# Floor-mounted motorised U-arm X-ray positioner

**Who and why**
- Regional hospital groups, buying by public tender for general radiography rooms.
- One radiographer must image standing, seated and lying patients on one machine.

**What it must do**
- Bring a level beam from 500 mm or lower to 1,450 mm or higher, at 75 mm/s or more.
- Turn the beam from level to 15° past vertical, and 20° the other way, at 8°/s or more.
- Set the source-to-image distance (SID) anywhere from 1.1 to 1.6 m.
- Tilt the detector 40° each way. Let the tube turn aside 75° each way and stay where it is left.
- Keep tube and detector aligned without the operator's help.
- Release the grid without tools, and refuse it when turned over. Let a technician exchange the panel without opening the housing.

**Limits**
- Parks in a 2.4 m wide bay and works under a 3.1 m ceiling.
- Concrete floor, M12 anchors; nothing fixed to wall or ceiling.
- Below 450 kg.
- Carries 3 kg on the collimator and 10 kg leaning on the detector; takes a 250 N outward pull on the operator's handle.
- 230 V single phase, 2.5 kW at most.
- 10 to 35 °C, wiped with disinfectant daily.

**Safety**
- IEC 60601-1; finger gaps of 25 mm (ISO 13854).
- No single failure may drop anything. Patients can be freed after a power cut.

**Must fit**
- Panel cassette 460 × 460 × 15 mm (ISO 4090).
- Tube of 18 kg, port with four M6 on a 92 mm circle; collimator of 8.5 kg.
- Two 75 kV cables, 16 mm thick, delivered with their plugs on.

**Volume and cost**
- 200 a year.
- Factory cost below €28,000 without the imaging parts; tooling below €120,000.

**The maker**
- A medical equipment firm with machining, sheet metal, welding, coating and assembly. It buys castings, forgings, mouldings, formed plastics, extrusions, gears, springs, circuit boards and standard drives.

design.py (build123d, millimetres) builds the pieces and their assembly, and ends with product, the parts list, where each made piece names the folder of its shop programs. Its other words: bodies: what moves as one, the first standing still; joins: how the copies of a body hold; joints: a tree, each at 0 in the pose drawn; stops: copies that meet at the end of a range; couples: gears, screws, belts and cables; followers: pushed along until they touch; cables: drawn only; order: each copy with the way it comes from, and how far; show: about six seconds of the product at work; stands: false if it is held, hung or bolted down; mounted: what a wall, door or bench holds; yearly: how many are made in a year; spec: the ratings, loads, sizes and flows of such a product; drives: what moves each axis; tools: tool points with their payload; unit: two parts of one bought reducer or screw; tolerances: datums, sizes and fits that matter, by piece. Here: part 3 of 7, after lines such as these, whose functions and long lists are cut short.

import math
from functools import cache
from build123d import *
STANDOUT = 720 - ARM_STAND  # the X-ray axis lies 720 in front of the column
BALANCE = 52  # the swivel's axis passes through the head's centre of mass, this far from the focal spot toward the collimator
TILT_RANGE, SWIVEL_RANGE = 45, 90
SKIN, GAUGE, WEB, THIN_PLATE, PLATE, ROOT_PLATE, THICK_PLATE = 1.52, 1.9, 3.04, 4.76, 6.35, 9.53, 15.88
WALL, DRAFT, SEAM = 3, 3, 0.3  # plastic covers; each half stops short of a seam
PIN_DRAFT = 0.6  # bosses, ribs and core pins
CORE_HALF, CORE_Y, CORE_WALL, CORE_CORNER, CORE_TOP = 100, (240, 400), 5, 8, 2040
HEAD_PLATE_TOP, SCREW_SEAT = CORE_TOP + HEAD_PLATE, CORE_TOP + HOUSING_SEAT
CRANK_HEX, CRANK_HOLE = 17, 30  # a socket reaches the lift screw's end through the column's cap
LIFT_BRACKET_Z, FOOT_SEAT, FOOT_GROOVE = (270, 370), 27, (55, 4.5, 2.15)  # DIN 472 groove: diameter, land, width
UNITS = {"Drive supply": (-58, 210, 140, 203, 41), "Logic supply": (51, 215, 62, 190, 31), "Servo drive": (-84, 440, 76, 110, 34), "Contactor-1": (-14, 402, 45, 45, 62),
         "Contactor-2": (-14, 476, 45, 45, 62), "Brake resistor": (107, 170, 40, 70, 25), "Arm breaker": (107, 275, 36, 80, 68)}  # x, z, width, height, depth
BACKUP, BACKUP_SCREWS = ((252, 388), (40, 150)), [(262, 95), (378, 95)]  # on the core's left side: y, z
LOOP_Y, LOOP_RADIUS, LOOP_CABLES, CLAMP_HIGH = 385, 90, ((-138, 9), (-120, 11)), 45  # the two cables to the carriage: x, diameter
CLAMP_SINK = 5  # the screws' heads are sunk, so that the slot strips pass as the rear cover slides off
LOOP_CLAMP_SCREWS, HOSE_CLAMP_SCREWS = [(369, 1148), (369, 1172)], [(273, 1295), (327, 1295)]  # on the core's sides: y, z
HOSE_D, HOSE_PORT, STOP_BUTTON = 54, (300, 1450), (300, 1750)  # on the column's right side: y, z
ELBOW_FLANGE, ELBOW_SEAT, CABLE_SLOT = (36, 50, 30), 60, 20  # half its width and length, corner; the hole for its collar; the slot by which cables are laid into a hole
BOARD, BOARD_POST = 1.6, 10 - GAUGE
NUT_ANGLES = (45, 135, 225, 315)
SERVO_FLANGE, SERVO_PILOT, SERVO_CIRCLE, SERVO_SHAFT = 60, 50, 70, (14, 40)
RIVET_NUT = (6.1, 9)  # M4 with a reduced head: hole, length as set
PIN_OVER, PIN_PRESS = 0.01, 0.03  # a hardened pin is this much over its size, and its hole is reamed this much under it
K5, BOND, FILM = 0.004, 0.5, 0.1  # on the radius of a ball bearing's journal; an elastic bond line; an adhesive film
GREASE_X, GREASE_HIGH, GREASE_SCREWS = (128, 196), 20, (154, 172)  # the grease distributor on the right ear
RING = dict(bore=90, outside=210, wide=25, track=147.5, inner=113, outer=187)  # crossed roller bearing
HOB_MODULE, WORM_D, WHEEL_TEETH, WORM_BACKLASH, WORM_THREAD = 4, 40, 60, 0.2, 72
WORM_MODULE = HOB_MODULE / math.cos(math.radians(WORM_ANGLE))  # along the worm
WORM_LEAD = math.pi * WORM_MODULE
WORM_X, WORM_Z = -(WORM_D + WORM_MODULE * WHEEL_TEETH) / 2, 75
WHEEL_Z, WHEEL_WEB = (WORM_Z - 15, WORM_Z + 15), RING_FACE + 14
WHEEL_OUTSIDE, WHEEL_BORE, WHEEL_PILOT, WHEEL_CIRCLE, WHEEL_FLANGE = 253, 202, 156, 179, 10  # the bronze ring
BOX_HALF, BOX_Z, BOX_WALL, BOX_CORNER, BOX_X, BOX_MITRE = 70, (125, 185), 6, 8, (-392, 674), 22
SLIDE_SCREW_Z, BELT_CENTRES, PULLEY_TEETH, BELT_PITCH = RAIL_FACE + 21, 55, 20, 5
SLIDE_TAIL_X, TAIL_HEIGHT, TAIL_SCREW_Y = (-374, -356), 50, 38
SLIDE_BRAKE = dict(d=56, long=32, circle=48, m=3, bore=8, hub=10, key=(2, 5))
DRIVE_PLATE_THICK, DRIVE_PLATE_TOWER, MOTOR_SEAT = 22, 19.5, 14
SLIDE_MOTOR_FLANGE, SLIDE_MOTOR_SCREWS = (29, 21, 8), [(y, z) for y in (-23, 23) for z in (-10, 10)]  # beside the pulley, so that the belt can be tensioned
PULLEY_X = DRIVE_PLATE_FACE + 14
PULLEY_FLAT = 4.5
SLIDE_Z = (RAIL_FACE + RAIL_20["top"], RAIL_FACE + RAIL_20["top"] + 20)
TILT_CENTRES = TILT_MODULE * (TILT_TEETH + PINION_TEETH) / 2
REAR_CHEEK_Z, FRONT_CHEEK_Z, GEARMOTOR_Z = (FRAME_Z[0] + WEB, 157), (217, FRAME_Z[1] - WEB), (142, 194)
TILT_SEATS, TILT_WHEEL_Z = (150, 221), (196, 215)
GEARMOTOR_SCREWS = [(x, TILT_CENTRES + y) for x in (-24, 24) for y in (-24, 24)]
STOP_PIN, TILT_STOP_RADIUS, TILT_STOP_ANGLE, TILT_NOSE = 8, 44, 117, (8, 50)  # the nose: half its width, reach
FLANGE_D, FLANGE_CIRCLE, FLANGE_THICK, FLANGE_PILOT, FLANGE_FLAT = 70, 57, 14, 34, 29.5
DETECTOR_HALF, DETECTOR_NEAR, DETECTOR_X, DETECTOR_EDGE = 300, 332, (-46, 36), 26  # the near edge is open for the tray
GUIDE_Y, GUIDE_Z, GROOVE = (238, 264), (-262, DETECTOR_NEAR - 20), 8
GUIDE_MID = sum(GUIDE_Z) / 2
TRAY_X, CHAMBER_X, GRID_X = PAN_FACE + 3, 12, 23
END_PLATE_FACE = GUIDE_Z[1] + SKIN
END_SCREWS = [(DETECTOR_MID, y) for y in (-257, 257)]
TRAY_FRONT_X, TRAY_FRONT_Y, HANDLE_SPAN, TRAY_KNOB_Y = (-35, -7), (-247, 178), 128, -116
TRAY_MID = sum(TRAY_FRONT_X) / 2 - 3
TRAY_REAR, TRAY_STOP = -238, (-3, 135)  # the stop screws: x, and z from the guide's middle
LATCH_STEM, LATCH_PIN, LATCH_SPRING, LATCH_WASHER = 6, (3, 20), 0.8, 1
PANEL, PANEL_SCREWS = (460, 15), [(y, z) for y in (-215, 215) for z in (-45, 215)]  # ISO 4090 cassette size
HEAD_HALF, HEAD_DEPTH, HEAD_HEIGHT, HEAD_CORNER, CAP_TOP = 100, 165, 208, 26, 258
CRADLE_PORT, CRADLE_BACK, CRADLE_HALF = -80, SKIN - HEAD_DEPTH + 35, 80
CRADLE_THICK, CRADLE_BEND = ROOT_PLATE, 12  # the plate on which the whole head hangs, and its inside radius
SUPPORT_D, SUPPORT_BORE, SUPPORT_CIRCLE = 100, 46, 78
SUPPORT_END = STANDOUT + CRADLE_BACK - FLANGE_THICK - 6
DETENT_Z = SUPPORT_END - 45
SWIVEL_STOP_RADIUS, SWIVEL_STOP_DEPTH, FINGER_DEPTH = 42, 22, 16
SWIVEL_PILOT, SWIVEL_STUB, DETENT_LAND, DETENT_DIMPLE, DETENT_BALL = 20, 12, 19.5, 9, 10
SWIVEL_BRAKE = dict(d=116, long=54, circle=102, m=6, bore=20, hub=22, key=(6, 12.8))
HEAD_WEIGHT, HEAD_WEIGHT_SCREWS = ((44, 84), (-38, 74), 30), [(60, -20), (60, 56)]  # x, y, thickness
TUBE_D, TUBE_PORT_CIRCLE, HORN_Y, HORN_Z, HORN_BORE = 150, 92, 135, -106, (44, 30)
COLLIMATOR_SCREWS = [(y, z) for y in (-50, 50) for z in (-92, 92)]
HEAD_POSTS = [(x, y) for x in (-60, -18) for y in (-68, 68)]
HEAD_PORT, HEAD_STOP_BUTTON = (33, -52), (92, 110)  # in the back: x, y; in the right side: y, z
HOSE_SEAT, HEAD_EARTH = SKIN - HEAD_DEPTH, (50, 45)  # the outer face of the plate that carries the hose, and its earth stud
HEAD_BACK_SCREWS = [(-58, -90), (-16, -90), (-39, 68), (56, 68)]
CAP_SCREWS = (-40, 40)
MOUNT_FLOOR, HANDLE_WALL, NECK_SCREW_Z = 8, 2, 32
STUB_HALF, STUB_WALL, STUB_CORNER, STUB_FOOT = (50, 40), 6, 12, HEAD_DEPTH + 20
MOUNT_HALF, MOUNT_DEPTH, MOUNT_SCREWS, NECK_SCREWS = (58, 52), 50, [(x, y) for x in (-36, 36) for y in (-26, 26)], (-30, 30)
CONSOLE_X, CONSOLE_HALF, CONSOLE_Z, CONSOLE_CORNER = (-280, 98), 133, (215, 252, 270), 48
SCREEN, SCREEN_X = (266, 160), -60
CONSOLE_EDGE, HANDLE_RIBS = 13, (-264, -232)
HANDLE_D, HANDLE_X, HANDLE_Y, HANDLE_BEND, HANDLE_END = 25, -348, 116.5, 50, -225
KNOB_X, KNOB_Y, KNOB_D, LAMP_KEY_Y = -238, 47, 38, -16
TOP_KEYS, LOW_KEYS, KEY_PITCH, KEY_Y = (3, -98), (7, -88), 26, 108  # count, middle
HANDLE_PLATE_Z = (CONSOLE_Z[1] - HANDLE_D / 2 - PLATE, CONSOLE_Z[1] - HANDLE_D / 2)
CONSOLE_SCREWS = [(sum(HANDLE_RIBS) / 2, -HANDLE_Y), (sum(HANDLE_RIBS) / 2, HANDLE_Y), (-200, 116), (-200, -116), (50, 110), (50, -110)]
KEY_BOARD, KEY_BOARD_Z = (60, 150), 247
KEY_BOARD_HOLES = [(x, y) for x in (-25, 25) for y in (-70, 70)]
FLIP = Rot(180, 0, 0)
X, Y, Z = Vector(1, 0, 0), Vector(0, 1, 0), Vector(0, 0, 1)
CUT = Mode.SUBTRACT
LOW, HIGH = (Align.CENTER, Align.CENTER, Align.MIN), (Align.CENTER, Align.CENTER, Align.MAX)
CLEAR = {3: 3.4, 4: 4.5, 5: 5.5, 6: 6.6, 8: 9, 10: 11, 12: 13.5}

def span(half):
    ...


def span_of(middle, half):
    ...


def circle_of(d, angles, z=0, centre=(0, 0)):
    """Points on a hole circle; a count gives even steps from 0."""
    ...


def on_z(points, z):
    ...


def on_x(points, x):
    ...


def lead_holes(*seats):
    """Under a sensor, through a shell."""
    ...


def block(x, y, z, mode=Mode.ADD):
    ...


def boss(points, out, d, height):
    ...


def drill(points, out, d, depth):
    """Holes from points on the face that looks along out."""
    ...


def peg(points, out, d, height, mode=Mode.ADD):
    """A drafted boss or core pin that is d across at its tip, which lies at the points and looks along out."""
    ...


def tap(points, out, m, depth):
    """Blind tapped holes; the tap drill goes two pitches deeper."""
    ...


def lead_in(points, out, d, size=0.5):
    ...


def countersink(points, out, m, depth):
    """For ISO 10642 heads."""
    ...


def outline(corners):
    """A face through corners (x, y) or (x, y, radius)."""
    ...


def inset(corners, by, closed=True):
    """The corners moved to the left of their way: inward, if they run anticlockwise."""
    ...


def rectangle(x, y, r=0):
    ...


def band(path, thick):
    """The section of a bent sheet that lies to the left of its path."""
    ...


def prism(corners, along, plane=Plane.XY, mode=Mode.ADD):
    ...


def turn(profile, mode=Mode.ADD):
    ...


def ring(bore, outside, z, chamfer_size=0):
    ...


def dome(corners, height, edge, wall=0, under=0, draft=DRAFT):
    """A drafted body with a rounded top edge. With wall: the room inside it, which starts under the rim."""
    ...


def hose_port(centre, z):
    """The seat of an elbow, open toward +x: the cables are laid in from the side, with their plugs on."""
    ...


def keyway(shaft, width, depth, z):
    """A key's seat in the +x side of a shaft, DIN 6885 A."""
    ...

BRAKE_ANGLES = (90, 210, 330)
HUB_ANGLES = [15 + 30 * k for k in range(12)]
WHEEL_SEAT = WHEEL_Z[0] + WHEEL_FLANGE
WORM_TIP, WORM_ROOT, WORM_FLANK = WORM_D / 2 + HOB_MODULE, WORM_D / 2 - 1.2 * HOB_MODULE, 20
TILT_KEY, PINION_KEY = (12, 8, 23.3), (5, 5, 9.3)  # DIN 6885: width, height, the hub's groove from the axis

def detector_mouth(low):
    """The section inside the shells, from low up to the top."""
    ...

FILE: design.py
def make_slot_plate():
    """The black plate behind the tray's and the grid's fronts. It stops the rib of a grid that is the wrong way round, and holds the tray's latch."""
    with BuildPart() as plate:
        prism(detector_mouth(WALL + 3 - DETECTOR_HALF), (0, SKIN))
        prism(rectangle((TRAY_X - 3, TRAY_X + GAUGE + PANEL[1] + 1), span(GUIDE_Y[0] + GROOVE + 0.5), 1), (0, SKIN), mode=CUT)
        prism(rectangle((GRID_X - 2, DETECTOR_X[1]), span(GUIDE_Y[0] + GROOVE + 2), 1), (0, SKIN), mode=CUT)
        drill([(TRAY_MID, TRAY_KNOB_Y, SKIN)], Z, 13, SKIN)  # the latch's keyhole
        block((TRAY_MID - LATCH_PIN[1] / 2 - 1, TRAY_X), (TRAY_KNOB_Y - 2.2, TRAY_KNOB_Y + 2.2), (0, SKIN), CUT)
        drill(on_z(END_SCREWS, SKIN), Z, CLEAR[4], SKIN)
        drill(on_z(TRAY_FRONT_SCREWS, SKIN), Z, 11, SKIN)  # clear the heads of the tray's screws
    return plate.part


MOUTH_CAP_THICK, MOUTH_CAP_OUTLINE, MOUTH_CAP_SCREW = 14, detector_mouth(249), END_SCREWS[1:]


def mouth_cap_body():
    with BuildPart() as body:
        add(dome(MOUTH_CAP_OUTLINE, MOUTH_CAP_THICK, 3, draft=1))
        lead_in(on_z(MOUTH_CAP_SCREW, MOUTH_CAP_THICK), Z, CLEAR[4], (2.24 * 4 - CLEAR[4]) / 2)
    return body.part


def make_mouth_cap():
    with BuildPart() as cap:
        add(mouth_cap_body())
        with BuildPart(mode=CUT):
            add(dome(MOUTH_CAP_OUTLINE, MOUTH_CAP_THICK, 3, 2.5, 1, draft=1))
            peg(on_z(MOUTH_CAP_SCREW, 0), -Z, 8.5, MOUTH_CAP_THICK, CUT)
            peg([(x, y - 4.8, 0) for x, y in MOUTH_CAP_SCREW], -Z, 4.5, MOUTH_CAP_THICK, CUT)  # ties the boss to the wall
        peg(on_z(MOUTH_CAP_SCREW, MOUTH_CAP_THICK - 2), Z, CLEAR[4], MOUTH_CAP_THICK, CUT)
    return cap.part


TRAY_FACE = END_PLATE_FACE + GAUGE
TRAY_PATH = [(4, TRAY_REAR), (TRAY_X + GAUGE, TRAY_REAR, 2), (TRAY_X + GAUGE, TRAY_FACE, 2 + GAUGE), (TRAY_FRONT_X[0], TRAY_FACE)]
TRAY_FRONT_SCREWS = [(TRAY_MID, y) for y in span(HANDLE_SPAN / 2)]
TRAY_FRONT_THICK, TRAY_TRAVEL = 12, GUIDE_MID + TRAY_STOP[1] - TRAY_REAR - 6


def make_panel_tray():
    """Its rear flange passes between the guides and beside the dock, and meets the stop screws."""
    with BuildPart() as tray:
        prism(band(TRAY_PATH, GAUGE), span(GUIDE_Y[0] + GROOVE - 0.5), Plane.XZ)
        block((-50, 0), (TRAY_FRONT_Y[1], 300), (END_PLATE_FACE - 8, DETECTOR_NEAR), CUT)
        for y in (span(36), (GUIDE_Y[0] - 0.5, 300), (0.5 - GUIDE_Y[0], -300)):
            block(span(20), y, (TRAY_REAR - 5, TRAY_REAR + 4), CUT)
        drill(on_x(PANEL_SCREWS, TRAY_X), -X, 3.9, GAUGE)
        drill(on_z(TRAY_FRONT_SCREWS, TRAY_FACE), Z, CLEAR[5], GAUGE)
        drill([(TRAY_MID, TRAY_KNOB_Y, TRAY_FACE)], Z, CLEAR[LATCH_STEM], GAUGE)
    return tray.part


def make_tray_front():
    with BuildPart() as bar:
        block(TRAY_FRONT_X, TRAY_FRONT_Y, (0, TRAY_FRONT_THICK))
        drill(on_z(TRAY_FRONT_SCREWS, TRAY_FRONT_THICK), Z, CLEAR[5], TRAY_FRONT_THICK)
        drill([(TRAY_MID, TRAY_KNOB_Y, TRAY_FRONT_THICK)], Z, LATCH_STEM + 0.1, TRAY_FRONT_THICK)
    return bar.part


GRIP_THICK, GRIP_FOOT, GRIP_LONG, GRIP_LEAN = 7.94, 32, 52, 30
GRIP_PLANE = Plane((GRIP_THICK / 2, 0, GRIP_FOOT), x_dir=Y, z_dir=X.rotate(Axis.Y, -GRIP_LEAN))
GRIP_TIP = GRIP_PLANE.from_local_coords((0, GRIP_LONG))
GRIP_PATH = [(GRIP_THICK / 2, 0), (GRIP_THICK / 2, GRIP_FOOT, 8 + GRIP_THICK), (GRIP_TIP.X, GRIP_TIP.Z)]


def tray_bow():
    """A bow that leans toward the detector's back."""
    half = HANDLE_SPAN / 2
    with BuildPart() as handle:
        prism(band(GRIP_PATH, GRIP_THICK), span(half + 6), Plane.XZ)
        prism(rectangle(span(half + 6), (-100, GRIP_LONG), 24), span(60), GRIP_PLANE, Mode.INTERSECT)
        prism(rectangle(span(half - 6), (-100, GRIP_LONG - 20), 12), span(60), GRIP_PLANE, CUT)
    return handle.part


def make_tray_handle():
    with BuildPart() as handle:
        add(tray_bow())
        tap([(0, y, 0) for y in span(HANDLE_SPAN / 2)], -Z, 5, 14)
    return handle.part


LATCH_PIN_Z = -TRAY_FRONT_THICK - GAUGE - LATCH_SPRING - LATCH_WASHER - LATCH_PIN[0] / 2
TRAY_KNOB = [(0, LATCH_PIN_Z - 4), (LATCH_STEM / 2 - 0.05, LATCH_PIN_Z - 4, 0.5), (LATCH_STEM / 2 - 0.05, 0), (8, 0), (11, 3), (11, 14, 2), (0, 14)]


def make_tray_knob():
    """A quarter turn locks the tray: the cross pin in its stem then stands behind the slot plate."""
    with BuildPart() as knob:
        turn(TRAY_KNOB)
        drill([(0, LATCH_STEM / 2, LATCH_PIN_Z)], Y, LATCH_PIN[0], LATCH_STEM)
    return knob.part


# ================================================================ tube support and head
SUPPORT_Z = (SLIDE_Z[1], SUPPORT_END)
REAR_SEAT = SUPPORT_Z[0] + 18
TUBE_SUPPORT = [(26, SUPPORT_Z[0], 0.5), (SUPPORT_D / 2, SUPPORT_Z[0], 1), (SUPPORT_D / 2, SUPPORT_END, 1), (33.99, SUPPORT_END, 0.5), (33.99, SUPPORT_END - 15), (30, SUPPORT_END - 15), (30, SUPPORT_END - 18), (SUPPORT_BORE / 2, SUPPORT_END - 18),
                (SUPPORT_BORE / 2, REAR_SEAT), (26, REAR_SEAT)]
SWIVEL_STOP_GAP = math.degrees(math.asin(STOP_PIN / SWIVEL_STOP_RADIUS))
SWIVEL_STOPS = circle_of(2 * SWIVEL_STOP_RADIUS, (90 - SWIVEL_RANGE - SWIVEL_STOP_GAP, 90 + SWIVEL_RANGE + SWIVEL_STOP_GAP), SUPPORT_END)


def make_tube_support():
    with BuildPart() as support:
        turn(TUBE_SUPPORT)
        tap(circle_of(SUPPORT_CIRCLE, 6, SUPPORT_Z[0]), -Z, 8, 18)
        drill(SWIVEL_STOPS, Z, STOP_PIN - PIN_PRESS, SWIVEL_STOP_DEPTH)
        for way in (Y, -Y):  # two ball plungers
            drill([way * SUPPORT_D / 2 + Z * DETENT_Z], way, 16, 29)
    return support.part


SWIVEL_FLANGE = STANDOUT + CRADLE_BACK
SWIVEL_NUT = REAR_SEAT - 15
SWIVEL_THREAD = (SWIVEL_NUT - 12, SWIVEL_NUT + 1)  # M25 x 1.5
SWIVEL_TAIL, SWIVEL_END = SLIDE_Z[0] - 34, SLIDE_Z[0] - SWIVEL_BRAKE["long"] - 22  # a stub passes through the brake to the encoder
SWIVEL_SHAFT = [(0, SWIVEL_END), (SWIVEL_STUB / 2, SWIVEL_END, 0.5), (SWIVEL_STUB / 2, SWIVEL_TAIL), (10, SWIVEL_TAIL, 0.5), (10, SWIVEL_THREAD[0]), (12.5, SWIVEL_THREAD[0], 1), (12.5, REAR_SEAT + 2), (16, REAR_SEAT + 8),
                (16, DETENT_Z - 30), (DETENT_LAND, DETENT_Z - 20), (DETENT_LAND, SUPPORT_END - 16), (20, SUPPORT_END - 15), (20, SUPPORT_END), (23, SUPPORT_END), (23, SWIVEL_FLANGE - FLANGE_THICK),
                (FLANGE_D / 2, SWIVEL_FLANGE - FLANGE_THICK, 0.5), (FLANGE_D / 2, SWIVEL_FLANGE, 0.5), (SWIVEL_PILOT / 2 - 0.1, SWIVEL_FLANGE), (SWIVEL_PILOT / 2 - 0.1, SWIVEL_FLANGE + 5, 0.5), (0, SWIVEL_FLANGE + 5)]
SWIVEL_KEY_Z = (SWIVEL_TAIL + 6, SWIVEL_TAIL + 26)
SWIVEL_FLANGE_ANGLES = [55 * k for k in range(-2, 3)]  # none in the cradle's bend
DETENT_SEAT = DETENT_LAND - DETENT_DIMPLE / 2 + DETENT_BALL / math.sqrt(2)  # from the axis to a ball that lies in its dimple


def make_swivel_shaft():
    with BuildPart() as shaft:
        turn(SWIVEL_SHAFT)
        keyway(20, 6, 3.5, SWIVEL_KEY_Z)
        drill(circle_of(FLANGE_CIRCLE, SWIVEL_FLANGE_ANGLES, SWIVEL_FLANGE), Z, 6, FLANGE_THICK)
        drill([(0, FLANGE_D / 2, SWIVEL_FLANGE - FLANGE_THICK / 2)], Y, STOP_PIN - PIN_PRESS, FINGER_DEPTH)  # for the stop finger
        for way in (X, Y, -X, -Y):  # a detent at each quarter turn
            drill([way * DETENT_LAND + Z * DETENT_Z], way, 4.5, 4)
            lead_in([way * DETENT_LAND + Z * DETENT_Z], way, 4.5, (DETENT_DIMPLE - 4.5) / 2)
    return shaft.part


BRAKE_COVER_R, BRAKE_COVER_DEPTH, BRAKE_SPOUT = SWIVEL_BRAKE["d"] / 2 + 6, 82, (0, 85, 40)
SPOUT_TURN = 20  # from straight down toward the detector: the hose then has the same way to go at both ends of the swivel
BRAKE_COVER_SCREWS = circle_of(60, (0, 180), SWIVEL_BRAKE["long"] + 2)  # they hold the encoder's ears too
ENCODER_HOLES = circle_of(60, (SPOUT_TURN, SPOUT_TURN + 180), SWIVEL_BRAKE["long"])  # the same, in the brake's back


def brake_cover_body(wall=0, under=0):
    slope = math.tan(math.radians(1))
    with BuildPart() as body:
        turn([(0, -under), (BRAKE_COVER_R - wall + under * slope, -under), (BRAKE_COVER_R - wall - (BRAKE_COVER_DEPTH - wall) * slope, BRAKE_COVER_DEPTH - wall), (0, BRAKE_COVER_DEPTH - wall)])
        fillet(body.faces().sort_by(Axis.Z)[-1].edges(), 8 - wall)
    return body.part


def make_brake_cover():
    """A cup over the swivel brake, mouth down, with a spout for the hose along +y."""
    with BuildPart() as cover:
        add(brake_cover_body())
        peg([BRAKE_SPOUT], Y, HOSE_D + 6, 40)
        with BuildPart(mode=CUT):
            add(brake_cover_body(WALL, 1))
            peg(BRAKE_COVER_SCREWS, -Z, 9, BRAKE_COVER_DEPTH, CUT)
        peg([Vector(BRAKE_SPOUT) - Y * 40], -Y, HOSE_D + 0.2, 41, CUT)
        peg(on_z(BRAKE_COVER_SCREWS, BRAKE_COVER_DEPTH), Z, CLEAR[4], 30, CUT)
    return cover.part


CRADLE_FRONT, COLLIMATOR_LEAD = HEAD_DEPTH - SKIN, (CRADLE_PORT, -56, -66)
CRADLE_PATH = [(72, CRADLE_FRONT), (CRADLE_PORT - CRADLE_THICK, CRADLE_FRONT, CRADLE_BEND + CRADLE_THICK), (CRADLE_PORT - CRADLE_THICK, CRADLE_BACK, CRADLE_BEND + CRADLE_THICK), (-10, CRADLE_BACK)]


def make_tube_cradle():
    with BuildPart() as cradle:
        prism(band(CRADLE_PATH, CRADLE_THICK), span(CRADLE_HALF), Plane.XZ)
        drill([(-BALANCE, 0, CRADLE_BACK)], -Z, SWIVEL_PILOT, CRADLE_THICK)
        drill(circle_of(FLANGE_CIRCLE, SWIVEL_FLANGE_ANGLES, CRADLE_BACK, (-BALANCE, 0)), -Z, CLEAR[6], CRADLE_THICK)
        drill(on_z(HEAD_POSTS, CRADLE_BACK), -Z, 4, CRADLE_THICK)
        drill([(CRADLE_PORT, 0, 0)], X, 62, CRADLE_THICK)  # the X-ray port
        countersink(on_x(circle_of(TUBE_PORT_CIRCLE, NUT_ANGLES), CRADLE_PORT - CRADLE_THICK), -X, 6, CRADLE_THICK)
        drill(on_x(COLLIMATOR_SCREWS, CRADLE_PORT), X, CLEAR[6], CRADLE_THICK)
        drill([COLLIMATOR_LEAD], X, 24, CRADLE_THICK)
        drill(on_z(MOUNT_SCREWS, CRADLE_FRONT), Z, 5, CRADLE_THICK)
        drill([(0, 0, CRADLE_FRONT)], Z, 24, CRADLE_THICK)
        countersink(on_z(HEAD_WEIGHT_SCREWS, CRADLE_FRONT), Z, 6, CRADLE_THICK)
    return cradle.part


def make_head_weight():
    """Trims the head's balance about the swivel."""
    x, y, thick = HEAD_WEIGHT
    with BuildPart() as weight:
        block(x, y, (-thick, 0))
        tap(on_z(HEAD_WEIGHT_SCREWS, 0), Z, 6, 15)
    return weight.part


HEAD_COVER_PATH = [(HEAD_HALF, 0.5), (HEAD_HALF, HEAD_DEPTH, HEAD_CORNER), (-HEAD_HALF, HEAD_DEPTH, HEAD_CORNER), (-HEAD_HALF, 0.5)]
HEAD_BACK_PATH = [(x, -z, *r) for x, z, *r in HEAD_COVER_PATH[::-1]]
SUPPORT_GAP = SUPPORT_D / 2 + 2
SUPPORT_NOTCH = [(-HEAD_HALF - 1, -SUPPORT_GAP), (SUPPORT_GAP - BALANCE, -SUPPORT_GAP, SUPPORT_GAP), (SUPPORT_GAP - BALANCE, SUPPORT_GAP, SUPPORT_GAP), (-HEAD_HALF - 1, SUPPORT_GAP)]


def head_cover(path):
    prism(band(path, SKIN), span(HEAD_HEIGHT), Plane.XZ)
    block((-HEAD_HALF - 1, -HEAD_HALF + 5), span(72), span(106), CUT)  # round the collimator's collar


def make_head_front():
    with BuildPart() as cover:
        head_cover(HEAD_COVER_PATH)
        drill(on_z(MOUNT_SCREWS, HEAD_DEPTH), Z, CLEAR[5], SKIN)
        drill([(0, 0, HEAD_DEPTH)], Z, 24, SKIN)
        drill(on_x([HEAD_STOP_BUTTON], HEAD_HALF), X, 22.3, SKIN)  # IEC 60947-5-1 panel hole
    return cover.part


def head_back(side, vents):
    """The back is parted at the swivel's axis, so that each half slides off its end of the tube, past the support and the hose."""
    head_cover(HEAD_BACK_PATH)
    block(span(2 * HEAD_HALF), (side * SEAM, -side * 300), span(2 * HEAD_DEPTH), CUT)
    prism(SUPPORT_NOTCH, (-HEAD_DEPTH, CRADLE_BACK + 2), mode=CUT)  # round the tube support and its stop pins
    drill(on_z(HEAD_BACK_SCREWS, -HEAD_DEPTH), -Z, CLEAR[4], SKIN)
    for x, y in ((x, y) for x in span(31) for y in vents):  # for the tube's heat
        prism(rectangle(span_of(x, 27), span_of(y, 2.5), 2.5), (-HEAD_DEPTH, HOSE_SEAT), mode=CUT)


def make_head_back():
    (x, y), (wide, long, corner) = HEAD_PORT, (v + 1 for v in ELBOW_FLANGE)
    with BuildPart() as cover:
        head_back(-1, (-194,))
        prism([(-BALANCE, -SUPPORT_GAP), (x - wide, -SUPPORT_GAP, 5), (x - wide, y - long, corner), (x + wide, y - long, corner), (x + wide, 0), (-BALANCE, 0)], (-HEAD_DEPTH, HOSE_SEAT), mode=CUT)  # round the elbow
    return cover.part


def make_upper_back_cover():
    with BuildPart() as cover:
        head_back(1, range(110, 195, 14))
    return cover.part


def make_tube_hose_plate():
    """Stands on the cradle's posts; it takes the hose's pull, and carries both halves of the back cover."""
    z = (HOSE_SEAT, HOSE_SEAT + THIN_PLATE)
    with BuildPart() as plate:
        prism(rectangle((-71, 72), (-108, 80), 6), z)
        prism(SUPPORT_NOTCH, z, mode=CUT)
        hose_port(HEAD_PORT, z)
        countersink(on_z(HEAD_POSTS, HOSE_SEAT), -Z, 4, THIN_PLATE)
        drill(on_z(HEAD_BACK_SCREWS, HOSE_SEAT), -Z, 4, THIN_PLATE)
        drill(on_z([HEAD_EARTH], HOSE_SEAT), -Z, 5, THIN_PLATE)
    return plate.part


CAP_RIM, CAP_CROWN = HEAD_HEIGHT - 2, 2.8  # the sheet draws thinner over the top
CAP_OUTLINE = inset(rectangle(span(HEAD_HALF), span(HEAD_DEPTH), HEAD_CORNER), SKIN + 0.3)
CAP_SENSOR = Plane((0, 100, CAP_TOP - CAP_RIM), x_dir=X, z_dir=Z)


def tube_cap_body(wall=0, under=0):
    return Pos(0, 0, max(wall - CAP_CROWN, 0)) * dome(CAP_OUTLINE, CAP_TOP - CAP_RIM, 9, wall, under, draft=12)


def make_tube_cap():
    with BuildPart() as cap:
        add(tube_cap_body())
        add(tube_cap_body(WALL, 1), mode=CUT)
        drill([(0, y, CAP_TOP - CAP_RIM) for y in CAP_SCREWS], Z, 5.5, WALL)
        lead_holes(CAP_SENSOR)
    return cap.part


def make_console_mount():
    """The handle's stub is screwed to the lower wall of its pocket, and the console's skirt to the upper wall."""
    with BuildPart() as mount:
        prism(rectangle(span(MOUNT_HALF[0]), span(MOUNT_HALF[1]), 10), (0, MOUNT_DEPTH))
        prism(rectangle(span(STUB_HALF[0] + 0.6), (-STUB_HALF[1], STUB_HALF[1] + 1), 9), (MOUNT_FLOOR, MOUNT_DEPTH), mode=CUT)
        drill(on_z(MOUNT_SCREWS, MOUNT_FLOOR), Z, CLEAR[5], MOUNT_FLOOR)
        drill([(0, 0, MOUNT_FLOOR)], Z, 24, MOUNT_FLOOR)
        for side, d in ((-1, CLEAR[6]), (1, 5)):
            drill([(x, side * MOUNT_HALF[1], NECK_SCREW_Z) for x in NECK_SCREWS], Y * side, d, MOUNT_HALF[1] - STUB_HALF[1])
    return mount.part


CONSOLE = [(CONSOLE_X[0], -CONSOLE_HALF, 16), (CONSOLE_X[1], -CONSOLE_HALF, CONSOLE_CORNER), (CONSOLE_X[1], CONSOLE_HALF, CONSOLE_CORNER), (CONSOLE_X[0], CONSOLE_HALF, 16)]
STUB = rectangle(span(STUB_HALF[0]), span(STUB_HALF[1]), STUB_CORNER)
NECK, NECK_WALL = rectangle(span(MOUNT_HALF[0] + 0.1), span(MOUNT_HALF[1] + 0.1), 10.1), 3.2
NECK_FACE = MOUNT_HALF[1] + 0.1 + NECK_WALL - (MOUNT_DEPTH - NECK_SCREW_Z - 4.7) * math.tan(math.radians(PIN_DRAFT))
CONSOLE_FIELD = rectangle((CONSOLE_X[0] + 15, CONSOLE_X[1] - 18), span(95), 22)  # screen and knobs lie behind the rim
HANDLE_SCREW_Z = HANDLE_PLATE_Z[0] - WALL
KEY_BOARD_POSTS = [(KNOB_X + x, y, KEY_BOARD_Z + BOARD) for x, y in KEY_BOARD_HOLES]

def handle_ribs(out):
    """Left standing in a half's room; the seats of the loop handle are cut across them."""
    for x in HANDLE_RIBS:
        for y in span(HANDLE_Y + 4):
            extrude(Pos(x, y, CONSOLE_Z[1]) * outline(rectangle(span(0.8), span(20))), amount=40, dir=out, taper=-PIN_DRAFT, mode=CUT)


def handle_seats():
    with BuildPart() as seats:
        boss([(HANDLE_END + 0.5, y, CONSOLE_Z[1]) for y in span(HANDLE_Y)], -X, HANDLE_D + 0.2, 100)
    return seats.part


def console_back_dome(wall=0, under=0):
    return Pos(0, 0, CONSOLE_Z[1]) * FLIP * dome(CONSOLE, CONSOLE_Z[1] - CONSOLE_Z[0], CONSOLE_EDGE, wall, under)


def console_back_body():
    """The outside, with the skirt that grips the mount and the wells for the screws."""
    back, seam, _ = CONSOLE_Z
    with BuildPart() as body:
        extrude(Pos(0, 0, back) * outline(inset(NECK, -NECK_WALL)), amount=MOUNT_DEPTH - 0.5, dir=-Z, taper=PIN_DRAFT)
        extrude(Pos(0, 0, back) * outline(NECK), amount=MOUNT_DEPTH, dir=-Z, taper=-PIN_DRAFT, mode=CUT)
        add(console_back_dome())
        peg(on_z(CONSOLE_SCREWS[2:], seam - WALL) + on_z(CONSOLE_SCREWS[:2], HANDLE_SCREW_Z), Z, 7.4, seam - back, CUT)
    return body.part


def console_back_moulding():
    back, seam, _ = CONSOLE_Z
    with BuildPart() as shell:
        add(console_back_body())
        with BuildPart(mode=CUT):
            add(console_back_dome(WALL, 1))
            peg(on_z(CONSOLE_SCREWS[2:], seam) + on_z(CONSOLE_SCREWS[:2], HANDLE_PLATE_Z[0]), Z, 11.4, seam - back, CUT)
            handle_ribs(-Z)
        add(handle_seats(), mode=CUT)
        drill(on_z(CONSOLE_SCREWS[2:], seam), Z, 4, 5)
        drill(on_z(CONSOLE_SCREWS[:2], HANDLE_PLATE_Z[0]), Z, CLEAR[4], 5)
        prism(inset(STUB, -2), (back, back + WALL), mode=CUT)
    return shell.part


def make_console_back():
    with BuildPart() as shell:
        add(console_back_moulding())
        for side, d in ((-1, 11), (1, CLEAR[5])):  # the stub's screws sink through the lower side
            drill([(x, side * (NECK_FACE + 0.1 * (side < 0)), HEAD_DEPTH + NECK_SCREW_Z) for x in NECK_SCREWS], Y * side, d, NECK_WALL + 0.5)
    return shell.part


def key_strip_size(keys):
    return rectangle(span(keys[0] * KEY_PITCH / 2), span(10), 9)


def console_front_body():
    _, seam, face = CONSOLE_Z
    with BuildPart() as body:
        add(Pos(0, 0, seam) * dome(CONSOLE, face - seam, CONSOLE_EDGE))
        prism(CONSOLE_FIELD, (face - 1.5, face), mode=CUT)
        for keys, y in ((TOP_KEYS, KEY_Y), (LOW_KEYS, -KEY_Y)):
            prism(inset(key_strip_size(keys), -0.3), (face - 1, face), Plane((keys[1], y, 0)), CUT)
    return body.part


def make_console_front():
    _, seam, face = CONSOLE_Z
    with BuildPart() as shell:
        add(console_front_body())
        with BuildPart(mode=CUT):
            add(Pos(0, 0, seam) * dome(CONSOLE, face - seam, CONSOLE_EDGE, WALL, 1))
            prism(inset(CONSOLE_FIELD, -1.5), (face - 4, face), mode=CUT)
            peg(on_z(CONSOLE_SCREWS[2:], seam), -Z, 7, face - seam, CUT)
            handle_ribs(Z)
        peg(KEY_BOARD_POSTS, -Z, 6, face - WALL - KEY_BOARD_Z - BOARD)
        add(handle_seats(), mode=CUT)
        prism(rectangle((SCREEN_X - SCREEN[0] / 2 - 0.4, SCREEN_X + SCREEN[0] / 2 + 0.4), span(SCREEN[1] / 2 + 0.4), 2), (seam, face), mode=CUT)
        drill([(TOP_KEYS[1], KEY_Y, face), (LOW_KEYS[1], -KEY_Y, face)] + [(KNOB_X, y, face) for y in (*span(KNOB_Y), LAMP_KEY_Y)], Z, 8, 5)
        peg(on_z(KEY_BOARD_POSTS, face - 5), Z, 2.1, 20, CUT)
        peg(on_z(CONSOLE_SCREWS[2:], face - 4), Z, 2.6, 20, CUT)
    return shell.part


def make_loop_handle():
    with BuildPart() as handle:
        with BuildLine() as way:
            FilletPolyline((HANDLE_END, HANDLE_Y), (HANDLE_X, HANDLE_Y), (HANDLE_X, -HANDLE_Y), (HANDLE_END, -HANDLE_Y), radius=HANDLE_BEND)
        with BuildSketch(Plane.YZ.offset(HANDLE_END)) as section:
            with Locations((HANDLE_Y, 0)):
                Circle(HANDLE_D / 2)
                Circle(HANDLE_D / 2 - HANDLE_WALL, mode=CUT)
        sweep(section.sketch, way.line)
    return handle.part


def make_handle_plate():
    """Takes the hand's force from the loop handle to the stub, past the console's shells."""
    near, far = HANDLE_RIBS[1] - 3, HANDLE_RIBS[0] + 3
    upper = [(56, 50, 10), (-60, 50, 60), (-185, 32, 40), (near, 82, 10), (near, HANDLE_Y + 8, 3), (far, HANDLE_Y + 8, 3)]
    with BuildPart() as plate:
        prism(upper + [(x, -y, r) for x, y, r in upper[::-1]], (0, PLATE))
        drill([(0, 0, PLATE)], Z, 24, PLATE)
        drill(on_z(CONSOLE_SCREWS[:2], 0), -Z, 4, PLATE)
    return plate.part


def make_handle_stub():
    with BuildPart() as stub:
        prism(STUB, (STUB_FOOT, HANDLE_PLATE_Z[0]))
        prism(inset(STUB, STUB_WALL), (STUB_FOOT, HANDLE_PLATE_Z[0]), mode=CUT)
        drill([(x, -STUB_HALF[1], HEAD_DEPTH + NECK_SCREW_Z) for x in NECK_SCREWS], -Y, 6, STUB_WALL)
    return stub.part


COLLIMATOR_KNOB = [(3, 0), (KNOB_D / 2, 0, 0.5), (KNOB_D / 2, 3), (KNOB_D / 2 - 3, 15, 1.5), (0, 15), (0, 12), (3, 12)]


def make_collimator_knob():
    with BuildPart() as knob:
        turn(COLLIMATOR_KNOB)
        drill([(0, -KNOB_D / 2, 7)], -Y, 4, KNOB_D / 2 - 1)
    return knob.part


def make_key_board():
    with BuildPart() as board:
        Box(*KEY_BOARD, BOARD, align=LOW)
        drill(on_z(KEY_BOARD_HOLES, BOARD), Z, 3.2, BOARD)
        drill([(0, y + v, BOARD) for y in span(KNOB_Y) for v in span(5.6)], Z, 2.4, BOARD)  # for the encoders' lugs
    return board.part


# ================================================================ bought parts
CAP_HEAD = {3: (5.5, 2.5), 4: (7, 3), 5: (8.5, 4), 6: (10, 5), 8: (13, 6), 10: (16, 8)}  # head, key
SMALL_KEY = {3: 2, 4: 2.5, 5: 3, 6: 4, 8: 5}


@cache
def screw(standard):
    """The origin lies where the head bears, and the shank points to -z."""
    kind, size = standard.split()
    d, long = (float(v) for v in size.lstrip("M").split("x"))
    shank = [(0, -long), (d / 2, -long, 0.1 * d)]
    with BuildPart() as piece:
        if kind == "ISO4762":
            top, key = d, CAP_HEAD[d][1]
            turn(shank + [(d / 2, 0), (CAP_HEAD[d][0] / 2, 0), (CAP_HEAD[d][0] / 2, d, 0.1 * d), (0, d)])
        elif kind == "ISO7380":
            top, key = 0.55 * d, SMALL_KEY[d]
            turn(shank + [(d / 2, 0), (0.95 * d if d < 6 else 0.875 * d, 0), (0.87 * d, 0.2 * d), (0.45 * d, top), (0, top)])
        elif kind == "ISO10642":
            top, key = 0, SMALL_KEY[d]
            turn(shank + [(d / 2, -0.62 * d), (1.12 * d, 0), (0, 0)])
        elif kind == "ISO4026":
            top, key = 0, d / 2
            turn(shank + [(d / 2, 0), (0, 0)])
        else:  # pan head, for plastics
            top, key = 0.7 * d, 0.6 * d
            turn(shank + [(d / 2, 0), (0.95 * d, 0), (0.95 * d, top, 0.2 * d), (0, top)])
        with BuildSketch(Plane.XY.offset(top)):
            RegularPolygon(key / 2, 6, major_radius=False)
        extrude(amount=-0.4 * d, mode=CUT)
    return piece.part


def turned(profile):
    with BuildPart() as piece:
        turn(profile)
    return piece.part


def dowel(d, long):
    return turned([(0, 0), (d / 2, 0, 0.1 * d), (d / 2, long, 0.1 * d), (0, long)])


def hexagon(across, z):
    prism([p[:2] for p in circle_of(across / math.cos(math.pi / 6), 6)], z)


def standoff(m, long, stud):
    with BuildPart() as piece:
        hexagon({3: 5.5, 4: 7, 5: 8}[m], (0, long))
        boss([(0, 0, 0)], -Z, m, stud)
        drill([(0, 0, long)], Z, m, min(long - 1.5, 12))
    return piece.part


def panel_nut(d, across, thick=4):
    with BuildPart() as piece:
        hexagon(across, (0, thick))
        drill([(0, 0, thick)], Z, d, thick)
    return piece.part


def lock_nut(d, outside, thick):
    """DIN 981, with four slots for a hook spanner."""
    with BuildPart() as piece:
        turn([(d / 2, 0), (outside / 2 - 3, 0), (outside / 2, 2), (outside / 2, thick), (d / 2, thick)])
        with PolarLocations(outside / 2, 4):
            Box(4, 0.13 * outside, thick, align=LOW, mode=CUT)
    return piece.part


def bore_circlip(groove, thick):
    """DIN 472, sprung into its groove."""
    with BuildPart() as piece:
        turn(ring(groove - 9, groove, (0, thick)))
        boss([(x, 4.6 - groove / 2, 0) for x in span(6.8)], Z, 6, thick)
        block(span(3.8), (-groove, 0), (0, thick), CUT)
        drill([(x, 4.6 - groove / 2, thick) for x in span(6.8)], Z, 2.5, thick)
    return piece.part


def shaft_circlip(groove, thick):
    """DIN 471, sprung into its groove."""
    with BuildPart() as piece:
        turn(ring(groove, groove + 3.6, (0, thick)))
        boss([(x, -groove / 2 - 1.1, 0) for x in span(2.7)], Z, 3, thick)
        block(span(1.2), (-groove, 0), (0, thick), CUT)
        drill([(x, -groove / 2 - 1.1, thick) for x in span(2.7)], Z, 1.5, thick)
    return piece.part


def make_rivet_nut():
    """Knurled, with its head flush on z = 0; the bulge that setting raises behind the sheet is left off"""
    r, long = RIVET_NUT[0] / 2 + 0.03, RIVET_NUT[1]
    return turned([(2, -long), (r, -long, 0.3), (r, -0.42), (3.45, 0), (2.35, 0), (2.35, 4.5 - long), (2, 4.5 - long)])


def key(shaft, width, height, depth, z):
    with BuildPart() as piece:
        prism(rectangle(span(width / 2), z, width / 2), (shaft / 2 - depth, shaft / 2 - depth + height), Plane.YZ)
    return piece.part


def ball_bearing(bore, outside, wide, inner):
    split = bore + 0.32 * (outside - bore)
    return turned(ring(bore, split, (0, wide), 0.3) if inner else ring(split + 0.1, outside, (0, wide), 0.3))


def deep_groove_bearing(size, inner):
    """The balls are one rib on the inner ring, which runs in the outer ring's groove"""
    bore, outside, wide = size
    split = bore + 0.38 * (outside - bore)
    with BuildPart() as piece:
        turn(ring(bore, split, (0, wide), 0.3) if inner else ring(split + 0.1, outside, (0, wide), 0.3))
        if inner:
            turn(ring(split - 2, split + 8, span_of(wide / 2, 3)))
        else:
            turn(ring(split - 2, split + 8.1, span_of(wide / 2, 3.05)), CUT)
    return piece.part


def taper_bearing(size, inner):
    """The cup's back lies on z = 0; the cone is drawn with its rollers as one"""
    bore, outside, wide, cone, cup = size
    track = lambda z: outside / 2 - 2.4 - (cup - z) / 4
    if inner:
        return turned([(bore / 2, wide - cone, 0.3), (track(wide - cone) - 0.05, wide - cone), (track(cup) - 0.05, cup), (bore / 2 + 5, cup + 0.5), (bore / 2 + 5, wide), (bore / 2, wide, 0.8)])
    return turned([(track(0), 0), (outside / 2, 0, 0.8), (outside / 2, cup, 0.3), (track(cup), cup)])


def make_ring_outer():
    r, wide = RING["track"] / 2 + 0.1, RING["wide"]
    with BuildPart() as piece:
        turn([(r, 0), (RING["outside"] / 2, 0, 1), (RING["outside"] / 2, wide, 1), (r, wide), (r, wide / 2 + 7), (r + 7, wide / 2), (r, wide / 2 - 7)])
        drill(circle_of(RING["outer"], 12, wide), Z, 9, wide)
        drill(circle_of(RING["outer"], 12, wide), Z, 14, 8.6)
    return piece.part


def make_ring_inner():
    r, wide = RING["track"] / 2, RING["wide"]
    with BuildPart() as piece:
        turn([(RING["bore"] / 2, 0, 1), (r, 0), (r, wide / 2 - 7), (r + 7, wide / 2), (r, wide / 2 + 7), (r, wide), (RING["bore"] / 2, wide, 1)])
        drill(circle_of(RING["inner"], HUB_ANGLES, wide), Z, 8, wide)
    return piece.part


def make_worm_wheel():
    """A throated bronze ring, hobbed with the form of its worm, so that the two touch along lines."""
    pitch, throat = WORM_MODULE * WHEEL_TEETH / 2, WORM_D / 2 - HOB_MODULE

    def flank(r, h, side):
        """How far to one side the hob's thread sweeps, r from the wheel's axis and h over the worm's."""
        def swept(a):
            depth = -WORM_X - r * math.cos(a)
            half = WORM_LEAD / 4 + WORM_BACKLASH / 2 - (math.hypot(depth, h) - WORM_D / 2) * math.tan(math.radians(WORM_FLANK))
            return side * a + (half - side * (WORM_LEAD * math.atan2(h, depth) / (2 * math.pi) + r * math.sin(a))) / pitch
        reach = math.acos(min(root(h) / r, 1))
        angle = side * max(swept(reach * k / 60) for k in range(-60, 61))
        return Vector(-r * math.cos(angle), r * math.sin(angle), WORM_Z + h)

    def root(h):
        return -WORM_X - math.sqrt((WORM_TIP + 0.8) ** 2 - h ** 2)

    def section(h):
        tip = min(-WORM_X - math.sqrt(max(throat ** 2 - h ** 2, 0)), WHEEL_OUTSIDE / 2) + 0.6
        left, right = ([flank(root(h) + (tip - root(h)) * share, h, side) for share in (0, 0.08, 0.25, 0.5, 0.75, 1)] for side in (-1, 1))
        return Wire([Edge.make_spline(left), Edge.make_line(left[-1], right[-1]), Edge.make_spline(right[::-1]), Edge.make_line(right[0], left[0])])

    gap = Solid.make_loft([section(h) for h in (-15.5, -10, -5, 0, 5, 10, 15.5)])
    with BuildPart() as wheel:
        turn([(WHEEL_PILOT / 2, WHEEL_Z[0], 0.5), (WHEEL_OUTSIDE / 2, WHEEL_Z[0]), (WHEEL_OUTSIDE / 2, WHEEL_Z[1]), (WHEEL_BORE / 2, WHEEL_Z[1], 1), (WHEEL_BORE / 2, WHEEL_SEAT), (WHEEL_PILOT / 2, WHEEL_SEAT, 0.5)])
        with Locations((0, 0, WORM_Z)):
            Torus(-WORM_X, throat, mode=CUT)
        with PolarLocations(0, WHEEL_TEETH):
            add(gap, mode=CUT)
        countersink(circle_of(WHEEL_CIRCLE, 12, WHEEL_Z[0]), -Z, 8, WHEEL_FLANGE)
    return wheel.part


def make_grease_nipple():
    """DIN 71412 A, M6"""
    with BuildPart() as piece:
        turn([(0, -5.5), (3, -5.5, 0.6), (3, 3), (2.45, 4.4), (2.45, 5.8), (3.25, 6.8), (3.25, 7.9), (1.6, 10.5), (0, 10.5)])
        hexagon(7, (0, 3))
    return piece.part


def make_grease_distributor():
    """Its one nipple stands outside the column's slot."""
    with BuildPart() as piece:
        block(GREASE_X, (0, GREASE_HIGH), (0, THICK_PLATE))
        drill([(x, GREASE_HIGH, THICK_PLATE / 2) for x in GREASE_SCREWS], Y, CLEAR[4], GREASE_HIGH)
        drill([(GREASE_X[1], GREASE_HIGH / 2, THICK_PLATE / 2)], X, 6, 8)
    return piece.part


def rail_section(size, play=0):
    w, h = size["w"] / 2 + play, size["h"]
    right = [(w, -play), (w, 0.45 * h), (w - 0.13 * size["w"], 0.58 * h), (w - 0.13 * size["w"], 0.68 * h), (w, 0.8 * h), (w, h + play)]
    return right + [(-y, z) for y, z in right[::-1]]


def rail(size, along, holes):
    with BuildPart() as piece:
        prism(rail_section(size), along, Plane.YZ)
        with Locations(*[(x, 0, size["h"]) for x in holes]):
            CounterBoreHole((size["m"] + 1) / 2, CAP_HEAD[size["m"]][0] / 2 + 0.5, size["sink"], size["h"])
    return piece.part


def block_holes(size):
    return [(x, y, size["top"]) for x in span(size["along"] / 2) for y in span(size["across"] / 2)]


def rail_block(size):
    low = 0.15 * size["top"]
    with BuildPart() as piece:
        block(span(0.35 * size["long"]), span(size["wide"] / 2), (low, size["top"]))
        block(span(size["long"] / 2), span(0.48 * size["wide"]), (low, size["top"] - 1.5))  # end caps with their wipers
        prism(rail_section(size, 0.1), span(size["long"]), Plane.YZ, CUT)
        drill(block_holes(size), Z, size["m"], size["deep"])
    return piece.part


def ball_nut(size):
    """The flange seats with its upper face on z = 0."""
    with BuildPart() as piece:
        turn([(size["d"] / 2 + 0.1, -size["thick"]), (size["flange"] / 2, -size["thick"]), (size["flange"] / 2, 0), (size["body"] / 2, 0), (size["body"] / 2, size["long"] - size["thick"], 0.8), (size["d"] / 2 + 0.1, size["long"] - size["thick"])])
        Box(size.get("wide", size["flange"]), size["flat"], 4 * size["long"], mode=Mode.INTERSECT)
        drill(circle_of(size["circle"], NUT_ANGLES), Z, CLEAR[size["m"]], size["thick"])
    return piece.part


LIFT_FOOT = LIFT_BRACKET_Z[1] - FOOT_SEAT + 18  # the shoulder at the floating bearing
LIFT_KEY_Z, FOOT_KEY_Z = (SCREW_SEAT + 67, SCREW_SEAT + 85), (LIFT_FOOT - 43, LIFT_FOOT - 25)


def make_lift_screw():
    """Its top end passes through the brake and ends in a hexagon, by which the arm is wound up or down against the closed brakes."""
    top = SCREW_SEAT
    with BuildPart() as piece:
        turn([(0, LIFT_FOOT - 45), (10, LIFT_FOOT - 45, 0.5), (10, LIFT_FOOT - 16), (12.5 + K5, LIFT_FOOT - 16, 0.5), (12.5 + K5, LIFT_FOOT), (16, LIFT_FOOT, 0.5), (16, top, 0.5), (12.5, top), (12.5, top + 62, 0.5), (10, top + 62), (10, top + 120), (0, top + 120)])
        hexagon(CRANK_HEX, (top + 120, top + 138))
        keyway(20, 6, 3.5, LIFT_KEY_Z)
        keyway(20, 6, 3.5, FOOT_KEY_Z)
    return piece.part


SLIDE_TAIL_BEARING, SLIDE_KEY_X = SLIDE_TAIL_X[0] + 5, (SLIDE_TAIL_X[0] - 17, SLIDE_TAIL_X[0] - 7)


def make_slide_screw():
    a, b, tail = SLIDE_TAIL_BEARING + 8, BOX_X[1], SLIDE_BRAKE["bore"] / 2
    with BuildPart() as piece:
        turn([(0, SLIDE_KEY_X[0] - 3), (tail, SLIDE_KEY_X[0] - 3, 0.5), (tail, a - 11), (5, a - 11, 0.5), (5, a - 9.1), (4.8, a - 9.1), (4.8, a - 8), (5 + K5, a - 8), (5 + K5, a), (8, a, 0.5), (8, b, 0.5), (6, b),
              (6, PULLEY_X, 0.5), (5, PULLEY_X), (5, PULLEY_X + 21, 0.5), (0, PULLEY_X + 21)])
        block(span(5), (PULLEY_FLAT, 6), (PULLEY_X + 1, PULLEY_X + 21), CUT)
        keyway(SLIDE_BRAKE["bore"], 2, 1.2, SLIDE_KEY_X)
    return piece.part


SERVO_SECTION = [p[:2] for p in circle_of(SERVO_FLANGE / math.cos(math.pi / 8), [22.5 + 45 * k for k in range(8)])]
SERVO_KEY_Z, ANGLE_DRIVE_Z, ANGLE_DRIVE_PLUG = (19, 39), -95, (189, -133)  # the plug: x, z


def servo_gearbox(long):
    """The flange's face lies on z = 0, and the gearbox below it."""
    prism(rectangle(span(SERVO_FLANGE / 2), span(SERVO_FLANGE / 2), 4), (-10, 0))
    boss([(0, 0, 0)], Z, SERVO_PILOT - 0.02, 3)
    boss([(0, 0, 0)], -Z, SERVO_FLANGE - 2, long)
    drill(circle_of(SERVO_CIRCLE, NUT_ANGLES), Z, CLEAR[5], 10)
    drill([(0, 0, 3)], Z, 20.1, 23)


def make_lift_motor():
    with BuildPart() as piece:
        servo_gearbox(90)
        prism(SERVO_SECTION, (-240, -90))
        block((29, 42), span(10), (-175, -149))  # its plug
    return piece.part


def make_rotation_motor():
    """Its gearbox turns the corner, so that the motor lies level and leaves room for a foot under the lowest carriage."""
    x, z = ANGLE_DRIVE_PLUG
    with BuildPart() as piece:
        servo_gearbox(SERVO_FLANGE / 2 - ANGLE_DRIVE_Z)
        boss([(0, 0, ANGLE_DRIVE_Z)], X, 40, 45)
        prism([(u, v + ANGLE_DRIVE_Z) for u, v in SERVO_SECTION], (45, 245), Plane.YZ)
        block((x, x + 26), span(10), span_of(z, 9))  # its plug
    return piece.part


def servo_shaft():
    with BuildPart() as piece:
        turn([(0, -20), (10, -20), (10, 3), (SERVO_SHAFT[0] / 2, 3), (SERVO_SHAFT[0] / 2, SERVO_SHAFT[1], 0.5), (0, SERVO_SHAFT[1])])
        keyway(SERVO_SHAFT[0], 5, 3, SERVO_KEY_Z)
    return piece.part


def coupling(size):
    """Bore 14 below and 20 above; its clamp hubs, their screws and the middle piece are drawn as one"""
    r, long = size[0] / 2, size[1]
    with BuildPart() as piece:
        turn([(7, 0, 0.3), (r, 0, 1), (r, 20), (r - 2, 20), (r - 2, long - 20), (r, long - 20), (r, long, 1), (10, long, 0.3), (10, 26), (7, 26)])
        block((0, 9.3), span(2.5), (0, 26), CUT)
        block((0, 12.8), span(3), (26, long), CUT)
    return piece.part


def brake_body(size, encoder=False):
    """Coil, armature and flange are drawn as one"""
    hole = size["bore"] / 2 + 6
    with BuildPart() as piece:
        turn([(hole, 0), (size["d"] / 2, 0), (size["d"] / 2, size["long"], 1), (hole, size["long"]), (hole, 14), (size["circle"] / 2 - 6, 14), (size["circle"] / 2 - 6, 7), (hole, 7)])
        drill(circle_of(size["circle"], BRAKE_ANGLES, size["long"]), Z, CLEAR[size["m"]], size["long"])
        if encoder:
            drill(ENCODER_HOLES, Z, 4, 10)
    return piece.part


def brake_rotor(size):
    r, top = size["bore"] / 2, 7 + size["hub"]
    with BuildPart() as piece:
        turn([(r, 7, 0.3), (size["circle"] / 2 - 7, 7), (size["circle"] / 2 - 7, 14), (r + 5, 14), (r + 5, top), (r, top, 0.3)])
        block((0, size["key"][1]), span(size["key"][0] / 2), (0, top), CUT)
    return piece.part


SLIDE_MOTOR_HOLES = [(z, y, 0) for y, z in SLIDE_MOTOR_SCREWS]


def make_slide_motor():
    wide, high, thick = SLIDE_MOTOR_FLANGE
    with BuildPart() as piece:
        prism(rectangle(span(high), span(wide), 4.5), (-thick, 0))
        turn([(0, -200), (21, -200, 2), (21, -70), (20, -70), (20, -68), (20.9, -68), (20.9, 0), (12.48, 0), (12.48, 2), (0, 2)])
        drill([(0, 0, 2)], Z, 12.1, 14)
        drill(SLIDE_MOTOR_HOLES, Z, 4, thick)
    return piece.part


def make_slide_motor_shaft():
    end = PULLEY_X + 21 - BOX_X[1] - MOTOR_SEAT
    with BuildPart() as piece:
        turn([(0, -12), (6, -12), (6, 2), (5, 2), (5, end, 0.5), (0, end)])
        block(span(5), (PULLEY_FLAT, 6), (end - 20, end), CUT)
    return piece.part


PULLEY_R = PULLEY_TEETH * BELT_PITCH / (2 * math.pi) - 0.57


def make_pulley():
    with BuildPart() as piece:
        turn([(5, 0), (11.5, 0), (11.5, 8), (18, 8), (18, 9.5), (PULLEY_R, 9.5), (PULLEY_R, 20.5), (18, 20.5), (18, 22), (5, 22)])
        with Locations(*circle_of(2 * PULLEY_R - 1.2, PULLEY_TEETH, 9.5)):
            Cylinder(1.55, 11, align=LOW, mode=CUT)
        drill([(0, 11.5, 4)], Y, 4, 9)
    return piece.part


def make_belt():
    with BuildPart() as piece:
        for r, mode in ((PULLEY_R + 1.8, Mode.ADD), (PULLEY_R + 0.02, CUT)):
            prism(rectangle((-r, BELT_CENTRES + r), span(r), r), (10.5, 19.5), mode=mode)
    return piece.part


def make_tilt_motor():
    low, high = GEARMOTOR_Z
    with BuildPart() as piece:
        prism(rectangle(span(32), (TILT_CENTRES - 32, TILT_CENTRES + 32), 5), GEARMOTOR_Z)
        boss([(0, TILT_CENTRES + 32, (low + high) / 2)], Y, 50, 145)
        drill([(0, TILT_CENTRES, high)], Z, 20.1, 20)
        drill(on_z(GEARMOTOR_SCREWS, low), -Z, 5, 10)
    return piece.part


PINION_KEY_Z = (TILT_WHEEL_Z[0], TILT_WHEEL_Z[1] - 3)
CENTRE_HOLE = (5, 12.5)  # thread, depth


def make_tilt_motor_shaft():
    """A screw in its centre hole, DIN 332 D M5, draws the pinion on, so that the gearbox's bearings take none of that force"""
    face = GEARMOTOR_Z[1]
    with BuildPart() as piece:
        turn([(0, face - 20), (10, face - 20), (10, face + 1), (7.01, face + 1), (7.01, TILT_WHEEL_Z[1] - 1, 0.5), (0, TILT_WHEEL_Z[1] - 1)])
        keyway(14, PINION_KEY[0], 3, PINION_KEY_Z)
        tap([(0, 0, TILT_WHEEL_Z[1] - 1)], Z, *CENTRE_HOLE)
    return piece.part


def cased_unit(name):
    """A supply, drive, contactor, breaker or resistor on two ears, with its terminals on top."""
    _, _, wide, high, deep = UNITS[name]
    with BuildPart() as piece:
        block(span(wide / 2), span(high / 2), (0, deep))
        block(span(12), span(high / 2 + 13), (0, 2))
        block(span(wide / 2 - 6), (high / 2 - 16, high / 2 - 4), (deep, deep + 8))
        drill([(0, y, 2) for y in span(high / 2 + 7)], Z, CLEAR[4], 2)
    return piece.part


def panel_socket(d, long):
    return turned([(0, -long), (d / 2, -long), (d / 2, 0), (d / 2 + 3, 0), (d / 2 + 3, 3), (d / 2 - 1, 3), (d / 2 - 1, 12), (d / 2 - 3, 12), (d / 2 - 3, 3), (0, 3)])


def make_fuse_holder():
    return turned([(0, -30), (5, -30), (5, -12), (6, -12), (6, 0), (8, 0), (8, 3), (6, 3), (6, 7, 0.5), (0, 7)])


def clamp_holes(points, side):
    """Through a block on a side of the core."""
    drill(on_x(points, side * (CORE_HALF + CLAMP_HIGH)), X * side, CLEAR[5], CLAMP_HIGH)
    drill(on_x(points, side * (CORE_HALF + CLAMP_HIGH)), X * side, 9.5, CLAMP_SINK)


def make_backup_unit():
    with BuildPart() as piece:
        block((-CORE_HALF - CLAMP_HIGH, -CORE_HALF), *BACKUP)
        clamp_holes(BACKUP_SCREWS, -1)
    return piece.part


def make_loop_clamp():
    with BuildPart() as piece:
        block((-CORE_HALF - CLAMP_HIGH, -CORE_HALF), (LOOP_Y - 24, LOOP_Y + 10), (1140, 1180))
        clamp_holes(LOOP_CLAMP_SCREWS, -1)
        for x, d in LOOP_CABLES:
            drill([(x, LOOP_Y, 1180)], Z, d + 0.2, 40)
    return piece.part
